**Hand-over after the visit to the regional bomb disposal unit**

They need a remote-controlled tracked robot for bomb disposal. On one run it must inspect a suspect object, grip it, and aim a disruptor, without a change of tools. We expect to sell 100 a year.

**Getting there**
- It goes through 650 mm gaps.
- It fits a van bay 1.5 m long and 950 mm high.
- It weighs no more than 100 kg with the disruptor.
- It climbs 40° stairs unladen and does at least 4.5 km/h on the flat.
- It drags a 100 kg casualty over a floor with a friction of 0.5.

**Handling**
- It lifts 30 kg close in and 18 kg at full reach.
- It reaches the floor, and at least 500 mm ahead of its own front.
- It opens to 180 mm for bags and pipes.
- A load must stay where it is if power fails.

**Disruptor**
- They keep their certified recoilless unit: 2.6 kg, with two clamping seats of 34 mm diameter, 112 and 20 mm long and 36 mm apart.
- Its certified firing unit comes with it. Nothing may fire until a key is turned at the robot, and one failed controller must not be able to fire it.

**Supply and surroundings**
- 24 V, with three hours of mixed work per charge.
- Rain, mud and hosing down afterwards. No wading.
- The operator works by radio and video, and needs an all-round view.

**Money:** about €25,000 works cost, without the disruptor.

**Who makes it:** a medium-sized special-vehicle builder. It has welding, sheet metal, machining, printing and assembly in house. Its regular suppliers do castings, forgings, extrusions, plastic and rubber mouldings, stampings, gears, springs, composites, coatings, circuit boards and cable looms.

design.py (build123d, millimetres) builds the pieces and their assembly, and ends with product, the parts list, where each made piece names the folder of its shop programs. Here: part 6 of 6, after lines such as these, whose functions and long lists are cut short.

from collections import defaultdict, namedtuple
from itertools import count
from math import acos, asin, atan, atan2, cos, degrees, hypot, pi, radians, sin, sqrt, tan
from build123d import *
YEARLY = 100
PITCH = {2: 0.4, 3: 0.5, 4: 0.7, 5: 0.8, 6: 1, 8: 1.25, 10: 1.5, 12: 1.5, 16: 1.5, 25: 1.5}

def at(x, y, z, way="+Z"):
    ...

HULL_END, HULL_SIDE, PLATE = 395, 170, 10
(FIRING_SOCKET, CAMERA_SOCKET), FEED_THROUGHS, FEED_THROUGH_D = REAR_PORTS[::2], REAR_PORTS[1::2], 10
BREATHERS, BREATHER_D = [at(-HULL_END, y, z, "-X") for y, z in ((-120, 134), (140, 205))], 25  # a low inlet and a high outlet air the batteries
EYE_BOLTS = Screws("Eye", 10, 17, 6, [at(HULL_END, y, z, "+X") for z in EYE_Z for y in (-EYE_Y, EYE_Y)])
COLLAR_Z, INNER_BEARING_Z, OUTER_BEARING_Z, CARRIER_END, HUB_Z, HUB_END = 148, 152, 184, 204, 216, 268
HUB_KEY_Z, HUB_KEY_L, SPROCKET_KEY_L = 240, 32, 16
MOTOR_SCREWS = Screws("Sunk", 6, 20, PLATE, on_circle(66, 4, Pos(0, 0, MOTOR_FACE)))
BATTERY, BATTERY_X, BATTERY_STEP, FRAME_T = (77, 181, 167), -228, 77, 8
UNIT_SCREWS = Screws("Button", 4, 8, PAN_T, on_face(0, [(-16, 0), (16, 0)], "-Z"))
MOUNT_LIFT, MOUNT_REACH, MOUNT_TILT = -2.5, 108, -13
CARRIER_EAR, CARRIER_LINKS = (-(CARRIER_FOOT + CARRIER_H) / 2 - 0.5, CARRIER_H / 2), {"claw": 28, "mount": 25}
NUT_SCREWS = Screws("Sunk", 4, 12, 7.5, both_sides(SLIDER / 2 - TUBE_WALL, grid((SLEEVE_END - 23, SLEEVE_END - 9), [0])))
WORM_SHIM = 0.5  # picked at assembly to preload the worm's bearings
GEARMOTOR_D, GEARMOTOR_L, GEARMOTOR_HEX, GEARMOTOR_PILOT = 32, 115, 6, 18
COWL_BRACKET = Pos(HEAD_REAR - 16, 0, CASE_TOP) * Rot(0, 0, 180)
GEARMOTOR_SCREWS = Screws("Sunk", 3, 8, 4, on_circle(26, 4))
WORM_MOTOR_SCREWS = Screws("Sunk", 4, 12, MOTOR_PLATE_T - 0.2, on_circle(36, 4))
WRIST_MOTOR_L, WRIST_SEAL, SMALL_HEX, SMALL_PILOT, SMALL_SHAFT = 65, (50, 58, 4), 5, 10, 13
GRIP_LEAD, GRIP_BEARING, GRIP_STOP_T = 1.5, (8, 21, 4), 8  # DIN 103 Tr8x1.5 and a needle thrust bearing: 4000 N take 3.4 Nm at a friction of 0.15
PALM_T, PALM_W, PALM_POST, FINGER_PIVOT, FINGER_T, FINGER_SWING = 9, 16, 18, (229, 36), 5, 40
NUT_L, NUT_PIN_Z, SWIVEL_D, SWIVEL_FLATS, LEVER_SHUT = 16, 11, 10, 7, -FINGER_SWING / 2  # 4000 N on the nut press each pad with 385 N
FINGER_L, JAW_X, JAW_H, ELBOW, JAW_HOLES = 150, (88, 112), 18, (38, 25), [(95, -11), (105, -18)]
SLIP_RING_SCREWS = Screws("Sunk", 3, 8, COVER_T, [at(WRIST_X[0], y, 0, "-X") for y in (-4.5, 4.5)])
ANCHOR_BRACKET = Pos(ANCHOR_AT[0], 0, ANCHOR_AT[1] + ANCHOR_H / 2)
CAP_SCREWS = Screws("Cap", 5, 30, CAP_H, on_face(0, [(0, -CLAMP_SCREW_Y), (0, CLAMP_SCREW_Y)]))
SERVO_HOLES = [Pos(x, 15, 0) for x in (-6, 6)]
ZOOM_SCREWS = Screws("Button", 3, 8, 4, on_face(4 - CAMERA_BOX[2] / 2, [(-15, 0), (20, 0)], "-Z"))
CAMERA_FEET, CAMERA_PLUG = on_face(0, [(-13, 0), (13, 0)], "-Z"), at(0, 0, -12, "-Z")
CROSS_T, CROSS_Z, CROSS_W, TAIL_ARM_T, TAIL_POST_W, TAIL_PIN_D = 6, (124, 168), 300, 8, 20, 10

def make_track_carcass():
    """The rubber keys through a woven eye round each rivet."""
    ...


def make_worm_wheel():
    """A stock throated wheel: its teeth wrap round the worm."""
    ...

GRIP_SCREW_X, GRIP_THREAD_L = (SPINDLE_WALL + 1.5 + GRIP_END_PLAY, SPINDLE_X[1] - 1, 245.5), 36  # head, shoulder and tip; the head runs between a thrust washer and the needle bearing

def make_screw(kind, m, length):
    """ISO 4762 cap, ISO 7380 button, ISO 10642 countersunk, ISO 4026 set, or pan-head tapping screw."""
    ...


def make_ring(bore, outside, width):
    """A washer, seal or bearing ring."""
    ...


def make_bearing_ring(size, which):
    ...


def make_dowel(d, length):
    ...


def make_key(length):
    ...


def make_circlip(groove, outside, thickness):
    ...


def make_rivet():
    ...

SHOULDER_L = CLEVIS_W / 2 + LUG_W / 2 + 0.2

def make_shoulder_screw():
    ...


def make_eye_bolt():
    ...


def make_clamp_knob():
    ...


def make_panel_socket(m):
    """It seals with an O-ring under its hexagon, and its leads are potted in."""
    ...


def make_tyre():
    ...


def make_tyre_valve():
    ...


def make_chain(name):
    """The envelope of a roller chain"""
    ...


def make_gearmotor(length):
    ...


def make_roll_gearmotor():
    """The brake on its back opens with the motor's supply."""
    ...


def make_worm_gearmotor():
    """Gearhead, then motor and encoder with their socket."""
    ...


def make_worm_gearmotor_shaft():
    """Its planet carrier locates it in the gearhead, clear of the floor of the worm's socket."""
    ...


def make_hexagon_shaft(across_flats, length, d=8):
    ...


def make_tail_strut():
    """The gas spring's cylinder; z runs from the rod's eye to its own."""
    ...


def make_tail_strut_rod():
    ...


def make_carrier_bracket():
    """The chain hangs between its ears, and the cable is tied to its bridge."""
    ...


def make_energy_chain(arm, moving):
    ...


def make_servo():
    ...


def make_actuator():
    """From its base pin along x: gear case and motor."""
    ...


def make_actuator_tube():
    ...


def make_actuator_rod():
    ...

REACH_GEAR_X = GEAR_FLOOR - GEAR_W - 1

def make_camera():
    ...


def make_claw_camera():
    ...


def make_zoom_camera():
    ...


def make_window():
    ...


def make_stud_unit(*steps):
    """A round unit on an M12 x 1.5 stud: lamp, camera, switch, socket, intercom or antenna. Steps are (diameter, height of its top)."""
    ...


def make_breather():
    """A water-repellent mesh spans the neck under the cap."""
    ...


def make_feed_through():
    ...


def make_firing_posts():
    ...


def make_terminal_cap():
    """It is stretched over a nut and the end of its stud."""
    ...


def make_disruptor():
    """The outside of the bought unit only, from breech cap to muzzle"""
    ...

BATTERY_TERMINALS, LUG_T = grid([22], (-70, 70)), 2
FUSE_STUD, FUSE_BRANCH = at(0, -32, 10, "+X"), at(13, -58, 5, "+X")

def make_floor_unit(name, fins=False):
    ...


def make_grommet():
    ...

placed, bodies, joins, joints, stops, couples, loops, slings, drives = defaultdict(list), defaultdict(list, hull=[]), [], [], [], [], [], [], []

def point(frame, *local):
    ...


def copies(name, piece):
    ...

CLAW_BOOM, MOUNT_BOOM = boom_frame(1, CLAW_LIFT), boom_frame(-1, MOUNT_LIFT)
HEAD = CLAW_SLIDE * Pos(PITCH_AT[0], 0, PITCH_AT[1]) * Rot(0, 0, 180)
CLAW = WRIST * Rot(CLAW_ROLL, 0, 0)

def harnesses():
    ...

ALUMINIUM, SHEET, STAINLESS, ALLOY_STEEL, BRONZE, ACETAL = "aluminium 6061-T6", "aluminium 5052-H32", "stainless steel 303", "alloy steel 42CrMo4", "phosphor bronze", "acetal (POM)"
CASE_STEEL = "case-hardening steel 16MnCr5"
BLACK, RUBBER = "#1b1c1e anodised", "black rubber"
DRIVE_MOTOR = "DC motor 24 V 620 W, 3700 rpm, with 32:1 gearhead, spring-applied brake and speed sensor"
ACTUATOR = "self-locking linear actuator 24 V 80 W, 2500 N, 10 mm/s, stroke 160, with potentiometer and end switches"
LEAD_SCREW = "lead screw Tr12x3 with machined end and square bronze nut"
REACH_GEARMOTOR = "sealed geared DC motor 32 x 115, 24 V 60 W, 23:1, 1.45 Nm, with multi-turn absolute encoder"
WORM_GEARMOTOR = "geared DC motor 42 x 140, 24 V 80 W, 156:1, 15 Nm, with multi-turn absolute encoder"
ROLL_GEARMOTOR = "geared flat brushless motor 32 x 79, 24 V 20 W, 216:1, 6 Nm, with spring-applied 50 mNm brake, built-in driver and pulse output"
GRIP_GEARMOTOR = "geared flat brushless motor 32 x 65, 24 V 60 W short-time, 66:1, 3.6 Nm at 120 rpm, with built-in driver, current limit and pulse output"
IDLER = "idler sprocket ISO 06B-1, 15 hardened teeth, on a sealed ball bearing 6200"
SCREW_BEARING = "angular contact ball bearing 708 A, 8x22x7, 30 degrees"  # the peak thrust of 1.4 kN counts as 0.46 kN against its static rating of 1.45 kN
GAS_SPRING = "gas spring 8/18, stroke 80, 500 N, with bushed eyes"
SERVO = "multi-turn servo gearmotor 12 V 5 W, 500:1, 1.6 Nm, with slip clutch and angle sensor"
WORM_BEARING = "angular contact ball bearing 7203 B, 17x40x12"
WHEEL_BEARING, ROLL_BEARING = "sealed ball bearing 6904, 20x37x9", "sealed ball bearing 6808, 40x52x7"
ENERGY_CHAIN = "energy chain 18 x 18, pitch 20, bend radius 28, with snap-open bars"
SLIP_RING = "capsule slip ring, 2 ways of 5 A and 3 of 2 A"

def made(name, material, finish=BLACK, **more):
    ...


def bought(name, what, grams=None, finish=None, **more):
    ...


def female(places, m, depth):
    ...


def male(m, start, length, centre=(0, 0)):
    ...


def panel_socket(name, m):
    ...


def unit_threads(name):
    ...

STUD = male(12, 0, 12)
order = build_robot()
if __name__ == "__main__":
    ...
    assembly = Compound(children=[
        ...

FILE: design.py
        *copies("Grommet", make_grommet()),  # Grommet
        *copies("Claw camera", make_claw_camera()),  # Claw camera
        *copies("Grip thrust bearing", make_ring(GRIP_BEARING[0] + 0.1, *GRIP_BEARING[1:])),  # Grip thrust bearing
        *copies("Dowel 6x26", make_dowel(6, 26)),  # Dowel 6x26
        *copies("Actuator", make_actuator()),  # Actuator
        *copies("Actuator rod", make_actuator_rod()),  # Actuator rod
        *copies("Actuator tube", make_actuator_tube()),  # Actuator tube
        *copies("Shoulder screw", make_shoulder_screw()),  # Shoulder screw
        *copies("Camera", make_camera()),  # Camera
        *copies("Disruptor", make_disruptor()),  # Disruptor
        *copies("Clamp knob", make_clamp_knob()),  # Clamp knob
        *copies("Puck antenna", make_stud_unit((32, 52))),  # Puck antenna
        *copies("Antenna", make_stud_unit((18, 34), (27, 100), (19, 214), (23, 226))),  # Antenna
        *copies("Servo", make_servo()),  # Servo
        *copies("Servo shaft", make_hexagon_shaft(SMALL_HEX, SMALL_SHAFT)),  # Servo shaft
        *copies("Bearing 6802 inner", make_bearing_ring("6802", "inner")),  # Bearing 6802 inner
        *copies("Bearing 6802 outer", make_bearing_ring("6802", "outer")),  # Bearing 6802 outer
        *copies("Circlip 15", make_circlip(14.3, 17.8, 1)),  # Circlip 15
        *copies("Window", make_window()),  # Window

        *copies("Zoom camera", make_zoom_camera()),  # Zoom camera
        *copies("Rivet", make_rivet()),  # Rivet
        *copies("Tyre", make_tyre()),  # Tyre
        *copies("Tyre valve", make_tyre_valve()),  # Tyre valve
        *copies("Key 6x32", make_key(HUB_KEY_L)),  # Key 6x32
        *copies("Clamp washer M10", make_ring(10.5, 25, 4)),  # Clamp washer M10
        *copies("Eye bolt", make_eye_bolt()),  # Eye bolt
        *copies("Breather", make_breather()),  # Breather
        *copies("Arming key switch", make_stud_unit((19, 6), (12, 9))),  # Arming key switch
        *copies("Feed-through", make_feed_through()),  # Feed-through
        *copies("Firing unit", make_floor_unit("Firing unit")),  # Firing unit
        *copies("Firing posts", make_firing_posts()),  # Firing posts
        *copies("Terminal cap", make_terminal_cap()),  # Terminal cap
        *copies("Chain 95", make_chain("Chain 95")),  # Chain 95
        *copies("Chain 205", make_chain("Chain 205")),  # Chain 205
        *copies("Chain 300", make_chain("Chain 300")),  # Chain 300
        *copies("Track carcass", make_track_carcass()),  # Track carcass
        *copies("Reach gearmotor", make_gearmotor(GEARMOTOR_L)),  # Reach gearmotor
        *copies("Carrier bracket", make_carrier_bracket()),  # Carrier bracket
        *copies("Claw energy chain", make_energy_chain("claw", CLAW_BOOM.inverse() * HEAD * COWL_BRACKET)),  # Claw energy chain
        *copies("Mount energy chain", make_energy_chain("mount", Pos(MOUNT_REACH, 0, 0) * ANCHOR_BRACKET)),  # Mount energy chain
        *copies("Worm wheel", make_worm_wheel()),  # Worm wheel
        *copies("Worm shim", make_ring(30, 39.8, WORM_SHIM)),  # Worm shim
        *copies("Worm gearmotor", make_worm_gearmotor()),  # Worm gearmotor
        *copies("Worm gearmotor shaft", make_worm_gearmotor_shaft()),  # Worm gearmotor shaft
        *copies("Roll gearmotor", make_roll_gearmotor()),  # Roll gearmotor
        *copies("Roll gearmotor shaft", make_hexagon_shaft(GEARMOTOR_HEX, 15)),  # Roll gearmotor shaft
        *copies("Grip gearmotor", make_gearmotor(WRIST_MOTOR_L)),  # Grip gearmotor
        *copies("Grip gearmotor shaft", make_hexagon_shaft(GEARMOTOR_HEX, 11.5)),  # Grip gearmotor shaft
        *copies("Circlip 40", make_circlip(37.5, 43.8, 1.75)),  # Circlip 40
        *copies("Wrist socket", make_panel_socket(16)),  # Wrist socket
        *copies("Wrist seal", make_ring(*WRIST_SEAL)),  # Wrist seal
        *copies("Opening thrust washer", make_ring(12, 33.6, 1.5)),  # Opening thrust washer
        *copies("Tail strut", make_tail_strut()),  # Tail strut
        *copies("Tail strut rod", make_tail_strut_rod()),  # Tail strut rod
        *copies("Dowel 10x20", make_dowel(TAIL_PIN_D, TAIL_POST_W)),  # Dowel 10x20
        *copies("Button screw M3x6", make_screw("Button", 3, 6)),  # Button screw M3x6
        *copies("Button screw M3x8", make_screw("Button", 3, 8)),  # Button screw M3x8
        *copies("Button screw M4x8", make_screw("Button", 4, 8)),  # Button screw M4x8
        *copies("Button screw M4x10", make_screw("Button", 4, 10)),  # Button screw M4x10
        *copies("Button screw M4x12", make_screw("Button", 4, 12)),  # Button screw M4x12
        *copies("Button screw M4x16", make_screw("Button", 4, 16)),  # Button screw M4x16
        *copies("Button screw M5x10", make_screw("Button", 5, 10)),  # Button screw M5x10
        *copies("Button screw M5x12", make_screw("Button", 5, 12)),  # Button screw M5x12
        *copies("Button screw M5x16", make_screw("Button", 5, 16)),  # Button screw M5x16
        *copies("Button screw M5x20", make_screw("Button", 5, 20)),  # Button screw M5x20
        *copies("Button screw M5x25", make_screw("Button", 5, 25)),  # Button screw M5x25
        *copies("Button screw M6x16", make_screw("Button", 6, 16)),  # Button screw M6x16
        *copies("Button screw M6x70", make_screw("Button", 6, 70)),  # Button screw M6x70
        *copies("Button screw M8x16", make_screw("Button", 8, 16)),  # Button screw M8x16
        *copies("Button screw M8x20", make_screw("Button", 8, 20)),  # Button screw M8x20
        *copies("Button screw M8x25", make_screw("Button", 8, 25)),  # Button screw M8x25
        *copies("Button screw M8x35", make_screw("Button", 8, 35)),  # Button screw M8x35
        *copies("Button screw M10x25", make_screw("Button", 10, 25)),  # Button screw M10x25
        *copies("Button screw M10x45", make_screw("Button", 10, 45)),  # Button screw M10x45
        *copies("Cap screw M4x16", make_screw("Cap", 4, 16)),  # Cap screw M4x16
        *copies("Cap screw M5x30", make_screw("Cap", 5, 30)),  # Cap screw M5x30
        *copies("Cap screw M6x16", make_screw("Cap", 6, 16)),  # Cap screw M6x16
        *copies("Cap screw M8x20", make_screw("Cap", 8, 20)),  # Cap screw M8x20
        *copies("Set screw M6x10", make_screw("Set", 6, 10)),  # Set screw M6x10
        *copies("Sunk screw M3x8", make_screw("Sunk", 3, 8)),  # Sunk screw M3x8
        *copies("Sunk screw M3x10", make_screw("Sunk", 3, 10)),  # Sunk screw M3x10
        *copies("Sunk screw M4x12", make_screw("Sunk", 4, 12)),  # Sunk screw M4x12
        *copies("Sunk screw M4x16", make_screw("Sunk", 4, 16)),  # Sunk screw M4x16
        *copies("Sunk screw M5x16", make_screw("Sunk", 5, 16)),  # Sunk screw M5x16
        *copies("Sunk screw M5x20", make_screw("Sunk", 5, 20)),  # Sunk screw M5x20
        *copies("Sunk screw M5x30", make_screw("Sunk", 5, 30)),  # Sunk screw M5x30
        *copies("Sunk screw M6x20", make_screw("Sunk", 6, 20)),  # Sunk screw M6x20
        *copies("Sunk screw M8x25", make_screw("Sunk", 8, 25)),  # Sunk screw M8x25
        *copies("Tapping screw 2.9x9.5", make_screw("Tapping", 2.9, 9.5)),  # Tapping screw 2.9x9.5
        *copies("Tapping screw 2.9x16", make_screw("Tapping", 2.9, 16)),  # Tapping screw 2.9x16
    ])
    product = {
        "name": "Tracked bomb disposal robot",
        "yearly": YEARLY,
        "pieces": dict([
            made("Right side plate", ALUMINIUM),
            made("Front plate", ALUMINIUM),
            made("Rear plate", ALUMINIUM),
            made("Left side plate", ALUMINIUM),
            made("Floor pan", SHEET),
            made("Rail", "aluminium 6063-T6", "aluminium"),
            made("Battery frame", ALUMINIUM),
            made("Battery post", ALUMINIUM),
            made("Bearing carrier", ALUMINIUM),
            made("Axle", ALLOY_STEEL, "blackened steel"),
            made("Axle spacer", STAINLESS, "stainless steel"),
            made("Motor bracket", ALUMINIUM),
            made("Battery bar", ACETAL, "white plastic"),
            made("Tray post", ALUMINIUM),
            made("Board tray", SHEET, "aluminium"),
            made("Board rest", "PA12", "black plastic"),
            made("Main board", "FR4", "green plastic"),
            made("Arm board", "FR4", "green plastic"),
            made("Deck", ALUMINIUM),
            made("Actuator clevis", ALUMINIUM),
            made("Mast foot", ALUMINIUM),
            made("Cable bridge", SHEET),
            made("Root block", ALUMINIUM),
            made("Reach gear", ALLOY_STEEL, "blackened steel"),
            made("Gear cover", ALUMINIUM),
            made("Inner boom", ALUMINIUM),
            made("Slide sleeve", ACETAL, "white plastic"),
            made("Outer boom", ALUMINIUM),
            made("Boom guide", BRONZE, "bronze"),
            made("Right cheek", ALUMINIUM),
            made("Left cheek", ALUMINIUM),
            made("Boom saddle", ALUMINIUM),
            made("Boom plug", ALUMINIUM),
            made("Worm case", ALUMINIUM),
            made("Worm", ALLOY_STEEL, "blackened steel"),
            made("Worm cap", "aluminium 7075-T6"),
            made("Motor plate", "aluminium 7075-T6"),
            made("Wheel shaft", ALLOY_STEEL, "blackened steel"),
            made("Wheel spacer", STAINLESS, "stainless steel"),
            made("Head cowl", "PA12", "black plastic"),
            made("Left head plate", ALUMINIUM),
            made("Right head plate", ALUMINIUM),
            made("Wrist fork", "aluminium 7075-T6"),
            made("Wrist housing", ALUMINIUM),
            made("Pinion", BRONZE, "bronze"),
            made("Roll spindle", ALLOY_STEEL, "blackened steel"),
            made("Wrist rear cover", ALUMINIUM),
            made("Wrist front cover", ALUMINIUM),
            made("Grip screw", ALLOY_STEEL, "blackened steel", threads=[{**male(8, -GRIP_SCREW_X[2], GRIP_THREAD_L), "pitch": GRIP_LEAD}]),
            made("Palm", "aluminium 7075-T6"),
            made("Grip nut", BRONZE, "bronze", threads=[{**female([at(NUT_L / 2, 0, 0, "+X")], 8, NUT_L)[0], "pitch": GRIP_LEAD}]),
            made("Finger plate", "aluminium 7075-T6"),
            made("Finger spacer", ALUMINIUM),
            made("Jaw", ALUMINIUM, "#c9a35c anodised"),
            made("Jaw pad", "rubber NR", "#b08a55 rubber"),
            made("Pivot pin", STAINLESS, "stainless steel"),
            made("Pivot post", ALUMINIUM),
            made("Pivot foot", ALUMINIUM),
            made("Crank spacer", STAINLESS, "stainless steel"),
            made("Long crank pin", ALLOY_STEEL, "blackened steel"),
            made("Riser cowl", "PA12", "black plastic"),
            made("Right riser plate", ALUMINIUM),
            made("Left riser plate", ALUMINIUM),
            made("Cradle", ALUMINIUM),
            made("Barrel saddle", ALUMINIUM),
            made("Barrel cap", ALUMINIUM),
            made("Mount fork", "aluminium 7075-T6"),
            made("Carrier anchor", ALUMINIUM),
            made("Fork packer", ALUMINIUM),
            made("Short crank pin", ALLOY_STEEL, "blackened steel"),
            made("Lower mast", ALUMINIUM),
            made("Antenna bracket", ALUMINIUM),
            made("Puck bracket", ALUMINIUM),
            made("Upper mast", ALUMINIUM),
            made("Lower mast clamp", ALUMINIUM),
            made("Upper mast clamp", ALUMINIUM),
            made("Pan housing", ALUMINIUM),
            made("Pan spindle", ALUMINIUM),
            made("Pan gear", ALLOY_STEEL, "blackened steel"),
            made("Pan floor", ALUMINIUM),
            made("Pan lid", ALUMINIUM),
            made("Tilt arm", ALUMINIUM),
            made("Yoke cover", ALUMINIUM),
            made("Camera housing", ALUMINIUM),
            made("Camera hood", ALUMINIUM),
            made("Idle arm", ALUMINIUM),
            made("Camera trunnion", BRONZE, "bronze"),
            made("Deck frame", ALUMINIUM),
            made("Grip ear", ALUMINIUM),
            made("Lifting grip", ALUMINIUM),
            made("Track", "rubber NR", RUBBER),
            made("Track guide", "stainless steel 304", "blackened steel"),
            made("Rim half", SHEET),
            made("Hub", ALUMINIUM),
            made("Cross plate", ALUMINIUM),
            made("Tail arm", ALUMINIUM),
            made("Roller axle", STAINLESS, "stainless steel"),
            made("Roller collar", ALUMINIUM),
            made("Roller", ACETAL, "#b9b9b0 plastic"),
            made("Hatch", ALUMINIUM),
            made("Long idler spacer", "aluminium 7075-T6"),
            made("Short idler spacer", "aluminium 7075-T6"),
            made("Tensioner cover", ALUMINIUM),
            made("Tensioner slide", "aluminium 7075-T6"),
            made("Nut bar", "aluminium 7075-T6"),
            made("Camera fork", "aluminium 7075-T6"),
            made("Roll pinion", CASE_STEEL, "blackened steel"),
            made("Swivel pin", STAINLESS, "stainless steel"),
            made("Pan gasket", "rubber EPDM", RUBBER),
            made("Hood gasket", "rubber EPDM", RUBBER),
            made("Tail post", ALUMINIUM),
            made("Tail pin", STAINLESS, "stainless steel"),
            made("Grip stop", "aluminium 7075-T6"),
            made("Bearing spacer", STAINLESS, "stainless steel"),
            made("Cheek brace", ALUMINIUM),
            bought("Deck gasket", "O-ring 685x2, EPDM 60 Shore A", 8, RUBBER, material="rubber EPDM"),
            bought("Hatch gasket", "O-ring 330x2, EPDM 60 Shore A", 4, RUBBER, material="rubber EPDM"),
            bought("Idler sprocket", IDLER, 55, "blackened steel", material="steel C45"),
            bought("Idler bearing", IDLER, 11, "steel", material="bearing steel 100Cr6"),
            bought("Sealing washer", "sealing washer 6x22x3, stainless with a bonded rubber lip", 8, "stainless steel", material="stainless steel 304"),
            bought("Lock nut M6", "ISO7040 M6", finish="stainless steel"),
            bought("Corner seal", "triangular EPDM sealing strip 10 x 10", 19, RUBBER, material="rubber EPDM"),
            bought("Lamp", "LED lamp 24 V 3 W, M12 stud", 40, "aluminium", threads=[STUD]),
            bought("Intercom", "sealed speaker and microphone 12 V 2 W, M12 stud", 110, "black plastic", threads=[STUD]),
            bought("Nose camera", "sealed wide-angle colour camera 12 V 1 W, M12 stud", 50, "black paint", threads=[STUD]),
            bought("Charge socket", "two-pole panel socket 4 A with sealing cap, M12", 15, "black plastic", threads=[STUD]),
            bought("Bearing 6004 inner", "BEARING 6004"),
            bought("Bearing 6004 outer", "BEARING 6004"),
            bought("Lip seal", "shaft seal DIN 3760 25x42x7", 14, RUBBER, material="rubber NBR"),
            bought("Key 6x16", "parallel key DIN 6885 A 6x6x16", 4, "steel", material="steel C45"),
            bought("Sprocket", "sprocket ISO 06B-1, 23 hardened teeth, bore 20 with keyway", 220, "blackened steel", material="steel C45"),
            bought("Clamp washer M8", "washer DIN 6340 8.4", 11, "stainless steel", material="stainless steel 304"),
            bought("Drive motor", DRIVE_MOTOR, 3300, "black paint", threads=female(MOTOR_SCREWS.places, 6, 14)),
            bought("Drive motor shaft", DRIVE_MOTOR, 250, "steel", threads=female([at(0, 0, COLLAR_Z - 1)], 8, 19)),
            bought("Clamp washer M6", "thick plain washer 6.4x22x3", 8, "stainless steel", material="stainless steel 304"),
            bought("Drive controller", "dual DC motor controller 24 V, 2 x 40 A, 2 x 80 A peak, with brake outputs and two fused 15 A outlets", 380, "aluminium", threads=unit_threads("Drive controller")),
            bought("Contactor", "DC contactor 100 A, coil 24 V 4 W", 190, "black plastic", threads=unit_threads("Contactor")),
            bought("Radio", "video and data radio 12 V 10 W", 450, "aluminium", threads=female(UNIT_SCREWS.places, 4, 8)),
            bought("Battery", "sealed lead-acid battery 12 V 22 Ah", 6200, "dark grey plastic", threads=[male(5, -BATTERY[2] - 10, 8, post) for post in BATTERY_TERMINALS]),
            bought("Fuse holder", "battery-post fuse block with 80 A main fuse and 3 A branch fuse", 60, "black plastic", threads=[male(5, -FUSE_STUD.position.Z - 8, 8, (0, FUSE_STUD.position.Y))]),
            bought("Nut M5", "ISO4032 M5", finish="stainless steel"),
            bought("Tie mount", "cable tie mount 13 x 13", 0.4, "black plastic", material="PA6"),
            bought("Standoff", "STANDOFF M3x10"),
            panel_socket("Claw trunk socket", 16),
            panel_socket("Mount trunk socket", 16),
            panel_socket("Mast socket", 16),
            panel_socket("Reach socket", 12),
            panel_socket("Lift socket", 12),
            panel_socket("Camera socket", 12),
            panel_socket("Firing socket", 12),
            bought("Stop button", "emergency stop switch 16 mm, 24 V 3 A, IP67", 25, "#c0281e plastic", threads=[male(16, 0, 12)]),
            bought("Power switch", "sealed toggle switch 24 V 6 A, M12 bush", 15, RUBBER, threads=[STUD]),
            bought("Lead screw", LEAD_SCREW, 360, "steel", threads=[{"male": True, "d": 5, "pitch": PITCH[5], "from": [0, 0, REACH_GEAR_X + 0.5], "to": [0, 0, REACH_GEAR_X - 4]}]),
            bought("Bearing 708 inner", SCREW_BEARING, 4, "steel", material="bearing steel 100Cr6"),
            bought("Bearing 708 outer", SCREW_BEARING, 8, "steel", material="bearing steel 100Cr6"),
            bought("Lead nut", LEAD_SCREW, 150, "bronze", threads=female(NUT_SCREWS.places, 4, 6)),
            bought("Reach gearmotor shaft", REACH_GEARMOTOR, 8, "steel"),
            bought("Gear nut", "hexagon nut DIN 934 M5", 1.2, "steel", material="steel C45", threads=female([at(0, 0, 4)], 5, 4)),
            bought("Pivot bush", "flanged bronze bush 25x28x11.5, faced to 9.5", 14, "bronze", material="phosphor bronze"),
            bought("Bearing 7203 inner", WORM_BEARING, 22, "steel", material="bearing steel 100Cr6"),
            bought("Bearing 7203 outer", WORM_BEARING, 43, "steel", material="bearing steel 100Cr6"),
            bought("Bearing 6904 inner", WHEEL_BEARING, 12, "steel", material="bearing steel 100Cr6"),
            bought("Bearing 6904 outer", WHEEL_BEARING, 25, "steel", material="bearing steel 100Cr6"),
            bought("Thrust washer", "PTFE thrust washer 20x36x1.5", 3, "white plastic", material="PTFE"),
            bought("Bearing 6808 inner", ROLL_BEARING, 12, "steel", material="bearing steel 100Cr6"),
            bought("Bearing 6808 outer", ROLL_BEARING, 22, "steel", material="bearing steel 100Cr6"),
            bought("Slip ring", SLIP_RING, 8, "black plastic", threads=female(SLIP_RING_SCREWS.places, 3, 6.5)),
            bought("Slip ring rotor", SLIP_RING, 3, "black plastic"),
            bought("Grommet", "flanged rubber grommet for a 7 mm hole", 0.3, RUBBER, material="rubber EPDM"),
            bought("Claw camera", "sealed miniature colour camera 12 V 1 W, with M5 socket", 25, "black paint"),
            bought("Grip thrust bearing", "needle thrust bearing AXK 0821 between two washers AS 0821", 6, "steel", material="bearing steel 100Cr6"),
            bought("Dowel 6x26", "ISO2338 6x26"),
            bought("Actuator", ACTUATOR, 750, "#2b2d2b plastic"),
            bought("Actuator rod", ACTUATOR, 220, "stainless steel"),
            bought("Actuator tube", ACTUATOR, 130, "aluminium"),
            bought("Shoulder screw", "shoulder screw ISO 7379 12x25, M10", 42, "stainless steel", material="stainless steel 304", threads=[male(10, SHOULDER_L, 10)]),
            bought("Camera", "sealed colour camera with LED lamps, 12 V 2 W, with M8 socket", 110, "black paint", threads=female(CAMERA_FEET, 4, 10)),
            bought("Disruptor", "certified recoilless water disruptor with its initiator", 2600, "stainless steel"),
            bought("Clamp knob", "star knob screw M5x30", 9, "#a02020 plastic", threads=[male(5, 0, CAP_SCREWS.length)]),
            bought("Puck antenna", "900 MHz stub antenna, M12 stud with SMA socket", 60, "black plastic", threads=[STUD]),
            bought("Antenna", "2.4 GHz glass-fibre antenna, M12 stud with SMA socket", 130, "light grey plastic", threads=[STUD]),
            bought("Servo", SERVO, 45, "black plastic", threads=female(SERVO_HOLES, 3, 7)),
            bought("Servo shaft", SERVO, 7, "steel"),
            bought("Bearing 6802 inner", "BEARING 6802"),
            bought("Bearing 6802 outer", "BEARING 6802"),
            bought("Circlip 15", "circlip DIN 471 15x1", 0.7, "blackened steel", material="spring steel", flexible=True),
            bought("Window", "glass window 32 x 2", 4, "clear", material="glass"),
            bought("Zoom camera", "zoom block camera 10x, 12 V 3 W", 150, "black paint", threads=female(ZOOM_SCREWS.places, 3, 6)),
            bought("Rivet", "RIVET 4x12"),
            bought("Tyre", "pneumatic knobby tyre 246 x 84 for a 4 inch rim, with tube", 850, RUBBER, material="rubber NR"),
            bought("Tyre valve", "bent rubber-covered valve stem with cap", 7, RUBBER, material="rubber NR"),
            bought("Key 6x32", "parallel key DIN 6885 A 6x6x32", 9, "steel", material="steel C45"),
            bought("Clamp washer M10", "washer DIN 7349 10.5", 12, "stainless steel", material="stainless steel 304"),
            bought("Eye bolt", "eye bolt M10x17", 60, "stainless steel", material="stainless steel 316", threads=[male(10, 0, EYE_BOLTS.length)]),
            bought("Breather", "hooded vent plug M25 with water-repellent mesh, 3 cm2 free", 10, "black plastic", threads=[male(BREATHER_D, 0, PLATE)]),
            bought("Arming key switch", "sealed key switch 24 V 2 A, M12 bush, key free when off", 20, "stainless steel", threads=[STUD]),
            bought("Feed-through", "sealed SMA bulkhead coupler, M10 body", 10, "brass", threads=[male(FEED_THROUGH_D, 0, PLATE)]),
            bought("Firing unit", "certified disruptor firing unit 24 V, with isolated output, a screen pin on its case, and separate arm and fire inputs", 110, "aluminium", threads=female(UNIT_SCREWS.places, 4, 8)),
            bought("Firing posts", "three insulated spring binding posts, M12 stud with M8 socket", 20, "black plastic", threads=[STUD]),
            bought("Terminal cap", "insulating cap for an M5 nut", 0.6, RUBBER, material="rubber EPDM"),
            bought("Chain 95", "roller chain ISO 06B-1, 44 links", 172, "blackened steel"),
            bought("Chain 205", "roller chain ISO 06B-1, 66 links", 260, "blackened steel"),
            bought("Chain 300", "roller chain ISO 06B-1, 86 links", 335, "blackened steel"),
            bought("Track carcass", "endless woven aramid belt 74 x 1.2, with rivet eyes", 170, "black fabric", material="fabric"),
            bought("Reach gearmotor", REACH_GEARMOTOR, 450, "steel", threads=female(GEARMOTOR_SCREWS.places, 3, 6)),
            bought("Carrier bracket", "end bracket with tie bridge", 3, "black plastic", material="PA6"),
            bought("Claw energy chain", f"{ENERGY_CHAIN}, {CARRIER_LINKS['claw']} links", 80, "black plastic", material="PA6", flexible=True),
            bought("Mount energy chain", f"{ENERGY_CHAIN}, {CARRIER_LINKS['mount']} links", 71, "black plastic", material="PA6", flexible=True),
            bought("Worm wheel", "throated aluminium-bronze worm wheel, module 3, 25 teeth, for a 33 worm, 22 hexagon bore", 760, "bronze"),
            bought("Worm shim", "bearing shim 30x40x0.5, from a graded set", 2, "steel", material="spring steel"),
            bought("Worm gearmotor", WORM_GEARMOTOR, 720, "steel", threads=female(WORM_MOTOR_SCREWS.places, 4, 8)),
            bought("Worm gearmotor shaft", WORM_GEARMOTOR, 22, "steel"),
            bought("Roll gearmotor", ROLL_GEARMOTOR, 300, "steel", threads=female(GEARMOTOR_SCREWS.places, 3, 6)),
            bought("Roll gearmotor shaft", ROLL_GEARMOTOR, 8, "steel"),
            bought("Grip gearmotor", GRIP_GEARMOTOR, 260, "steel", threads=female(GEARMOTOR_SCREWS.places, 3, 6)),
            bought("Grip gearmotor shaft", GRIP_GEARMOTOR, 8, "steel"),
            bought("Circlip 40", "circlip DIN 471 40x1.75", 6, "blackened steel", material="spring steel", flexible=True),
            panel_socket("Wrist socket", 16),
            bought("Wrist seal", "shaft seal 50x58x4", 5, RUBBER, material="rubber NBR"),
            bought("Opening thrust washer", "bronze thrust washer 12x34x1.5", 10, "bronze", material="phosphor bronze"),
            bought("Tail strut", GAS_SPRING, 95, "black paint"),
            bought("Tail strut rod", GAS_SPRING, 55, "stainless steel"),
            bought("Dowel 10x20", "ISO2338 10x20"),
            bought("Button screw M3x6", "ISO7380 M3x6", finish="stainless steel"),
            bought("Button screw M3x8", "ISO7380 M3x8", finish="stainless steel"),
            bought("Button screw M4x8", "ISO7380 M4x8", finish="stainless steel"),
            bought("Button screw M4x10", "ISO7380 M4x10", finish="stainless steel"),
            bought("Button screw M4x12", "ISO7380 M4x12", finish="stainless steel"),
            bought("Button screw M4x16", "ISO7380 M4x16", finish="stainless steel"),
            bought("Button screw M5x10", "ISO7380 M5x10", finish="stainless steel"),
            bought("Button screw M5x12", "ISO7380 M5x12", finish="blackened steel"),
            bought("Button screw M5x16", "ISO7380 M5x16", finish="stainless steel"),
            bought("Button screw M5x20", "ISO7380 M5x20", finish="stainless steel"),
            bought("Button screw M5x25", "ISO7380 M5x25", finish="stainless steel"),
            bought("Button screw M6x16", "ISO7380 M6x16", finish="stainless steel"),
            bought("Button screw M6x70", "ISO7380 M6x70", finish="stainless steel"),
            bought("Button screw M8x16", "ISO7380 M8x16", finish="stainless steel"),
            bought("Button screw M8x20", "ISO7380 M8x20", finish="stainless steel"),
            bought("Button screw M8x25", "ISO7380 M8x25", finish="stainless steel"),
            bought("Button screw M8x35", "ISO7380 M8x35", finish="stainless steel"),
            bought("Button screw M10x25", "ISO7380 M10x25", finish="stainless steel"),
            bought("Button screw M10x45", "ISO7380 M10x45", finish="stainless steel"),
            bought("Cap screw M4x16", "ISO4762 M4x16", finish="stainless steel"),
            bought("Cap screw M5x30", "ISO4762 M5x30", finish="stainless steel"),
            bought("Cap screw M6x16", "ISO4762 M6x16", finish="stainless steel"),
            bought("Cap screw M8x20", "ISO4762 M8x20", finish="stainless steel"),
            bought("Set screw M6x10", "ISO4026 M6x10", finish="stainless steel"),
            bought("Sunk screw M3x8", "ISO10642 M3x8", finish="stainless steel"),
            bought("Sunk screw M3x10", "ISO10642 M3x10", finish="stainless steel"),
            bought("Sunk screw M4x12", "ISO10642 M4x12", finish="stainless steel"),
            bought("Sunk screw M4x16", "ISO10642 M4x16", finish="stainless steel"),
            bought("Sunk screw M5x16", "ISO10642 M5x16", finish="stainless steel"),
            bought("Sunk screw M5x20", "ISO10642 M5x20", finish="stainless steel"),
            bought("Sunk screw M5x30", "countersunk sealing screw M5x30, with an O-ring under its head", 5, "stainless steel", material="stainless steel 304", threads=[male(5, 4, 26)]),
            bought("Sunk screw M6x20", "ISO10642 M6x20", finish="stainless steel"),
            bought("Sunk screw M8x25", "ISO10642 M8x25", finish="stainless steel"),
            bought("Tapping screw 2.9x9.5", "TAPPING 2.9x9.5", finish="stainless steel"),
            bought("Tapping screw 2.9x16", "TAPPING 2.9x16", finish="stainless steel"),
        ]),
        "bodies": dict(bodies),
        "joins": joins,
        "joints": joints,
        "stops": stops,
        "loops": loops,
        "slings": slings,
        "couples": couples,
        "drives": drives,
        "tools": [{"on": "Palm-1", "at": point(CLAW, FINGER_PIVOT[0] + JAW_X[1], 0, 0), "payload_kg": 30}],  # rated close in, and 18 kg at full reach
        "harnesses": harnesses(),
        "order": order,
        "show": [
            {"move": {"left drive": 180, "right drive": 180, "camera pan": -50, "camera tilt": 20}, "seconds": 1},
            {"move": {"claw reach": 380, "claw roll": 25, "grip": 6, "camera pan": -10, "camera tilt": 0}, "seconds": 1.2},
            {"move": {"claw lift": -13, "claw pitch": -28, "camera tilt": -5}, "seconds": 0.8},
            {"move": {"grip": -3}, "seconds": 0.5},
            {"move": {"claw lift": 40, "claw reach": 150, "claw pitch": 10, "claw roll": 240, "camera tilt": 45}, "seconds": 1.4},
            {"move": {"mount lift": 35, "mount reach": 250, "mount tilt": -35, "camera pan": 10, "camera tilt": 25}, "seconds": 1.3},
        ],
        "spec": {"grams": 89600, "volts": 24, "run_hours": 3},  # estimates: 87 kg for the robot and 2.6 kg for the disruptor
    }
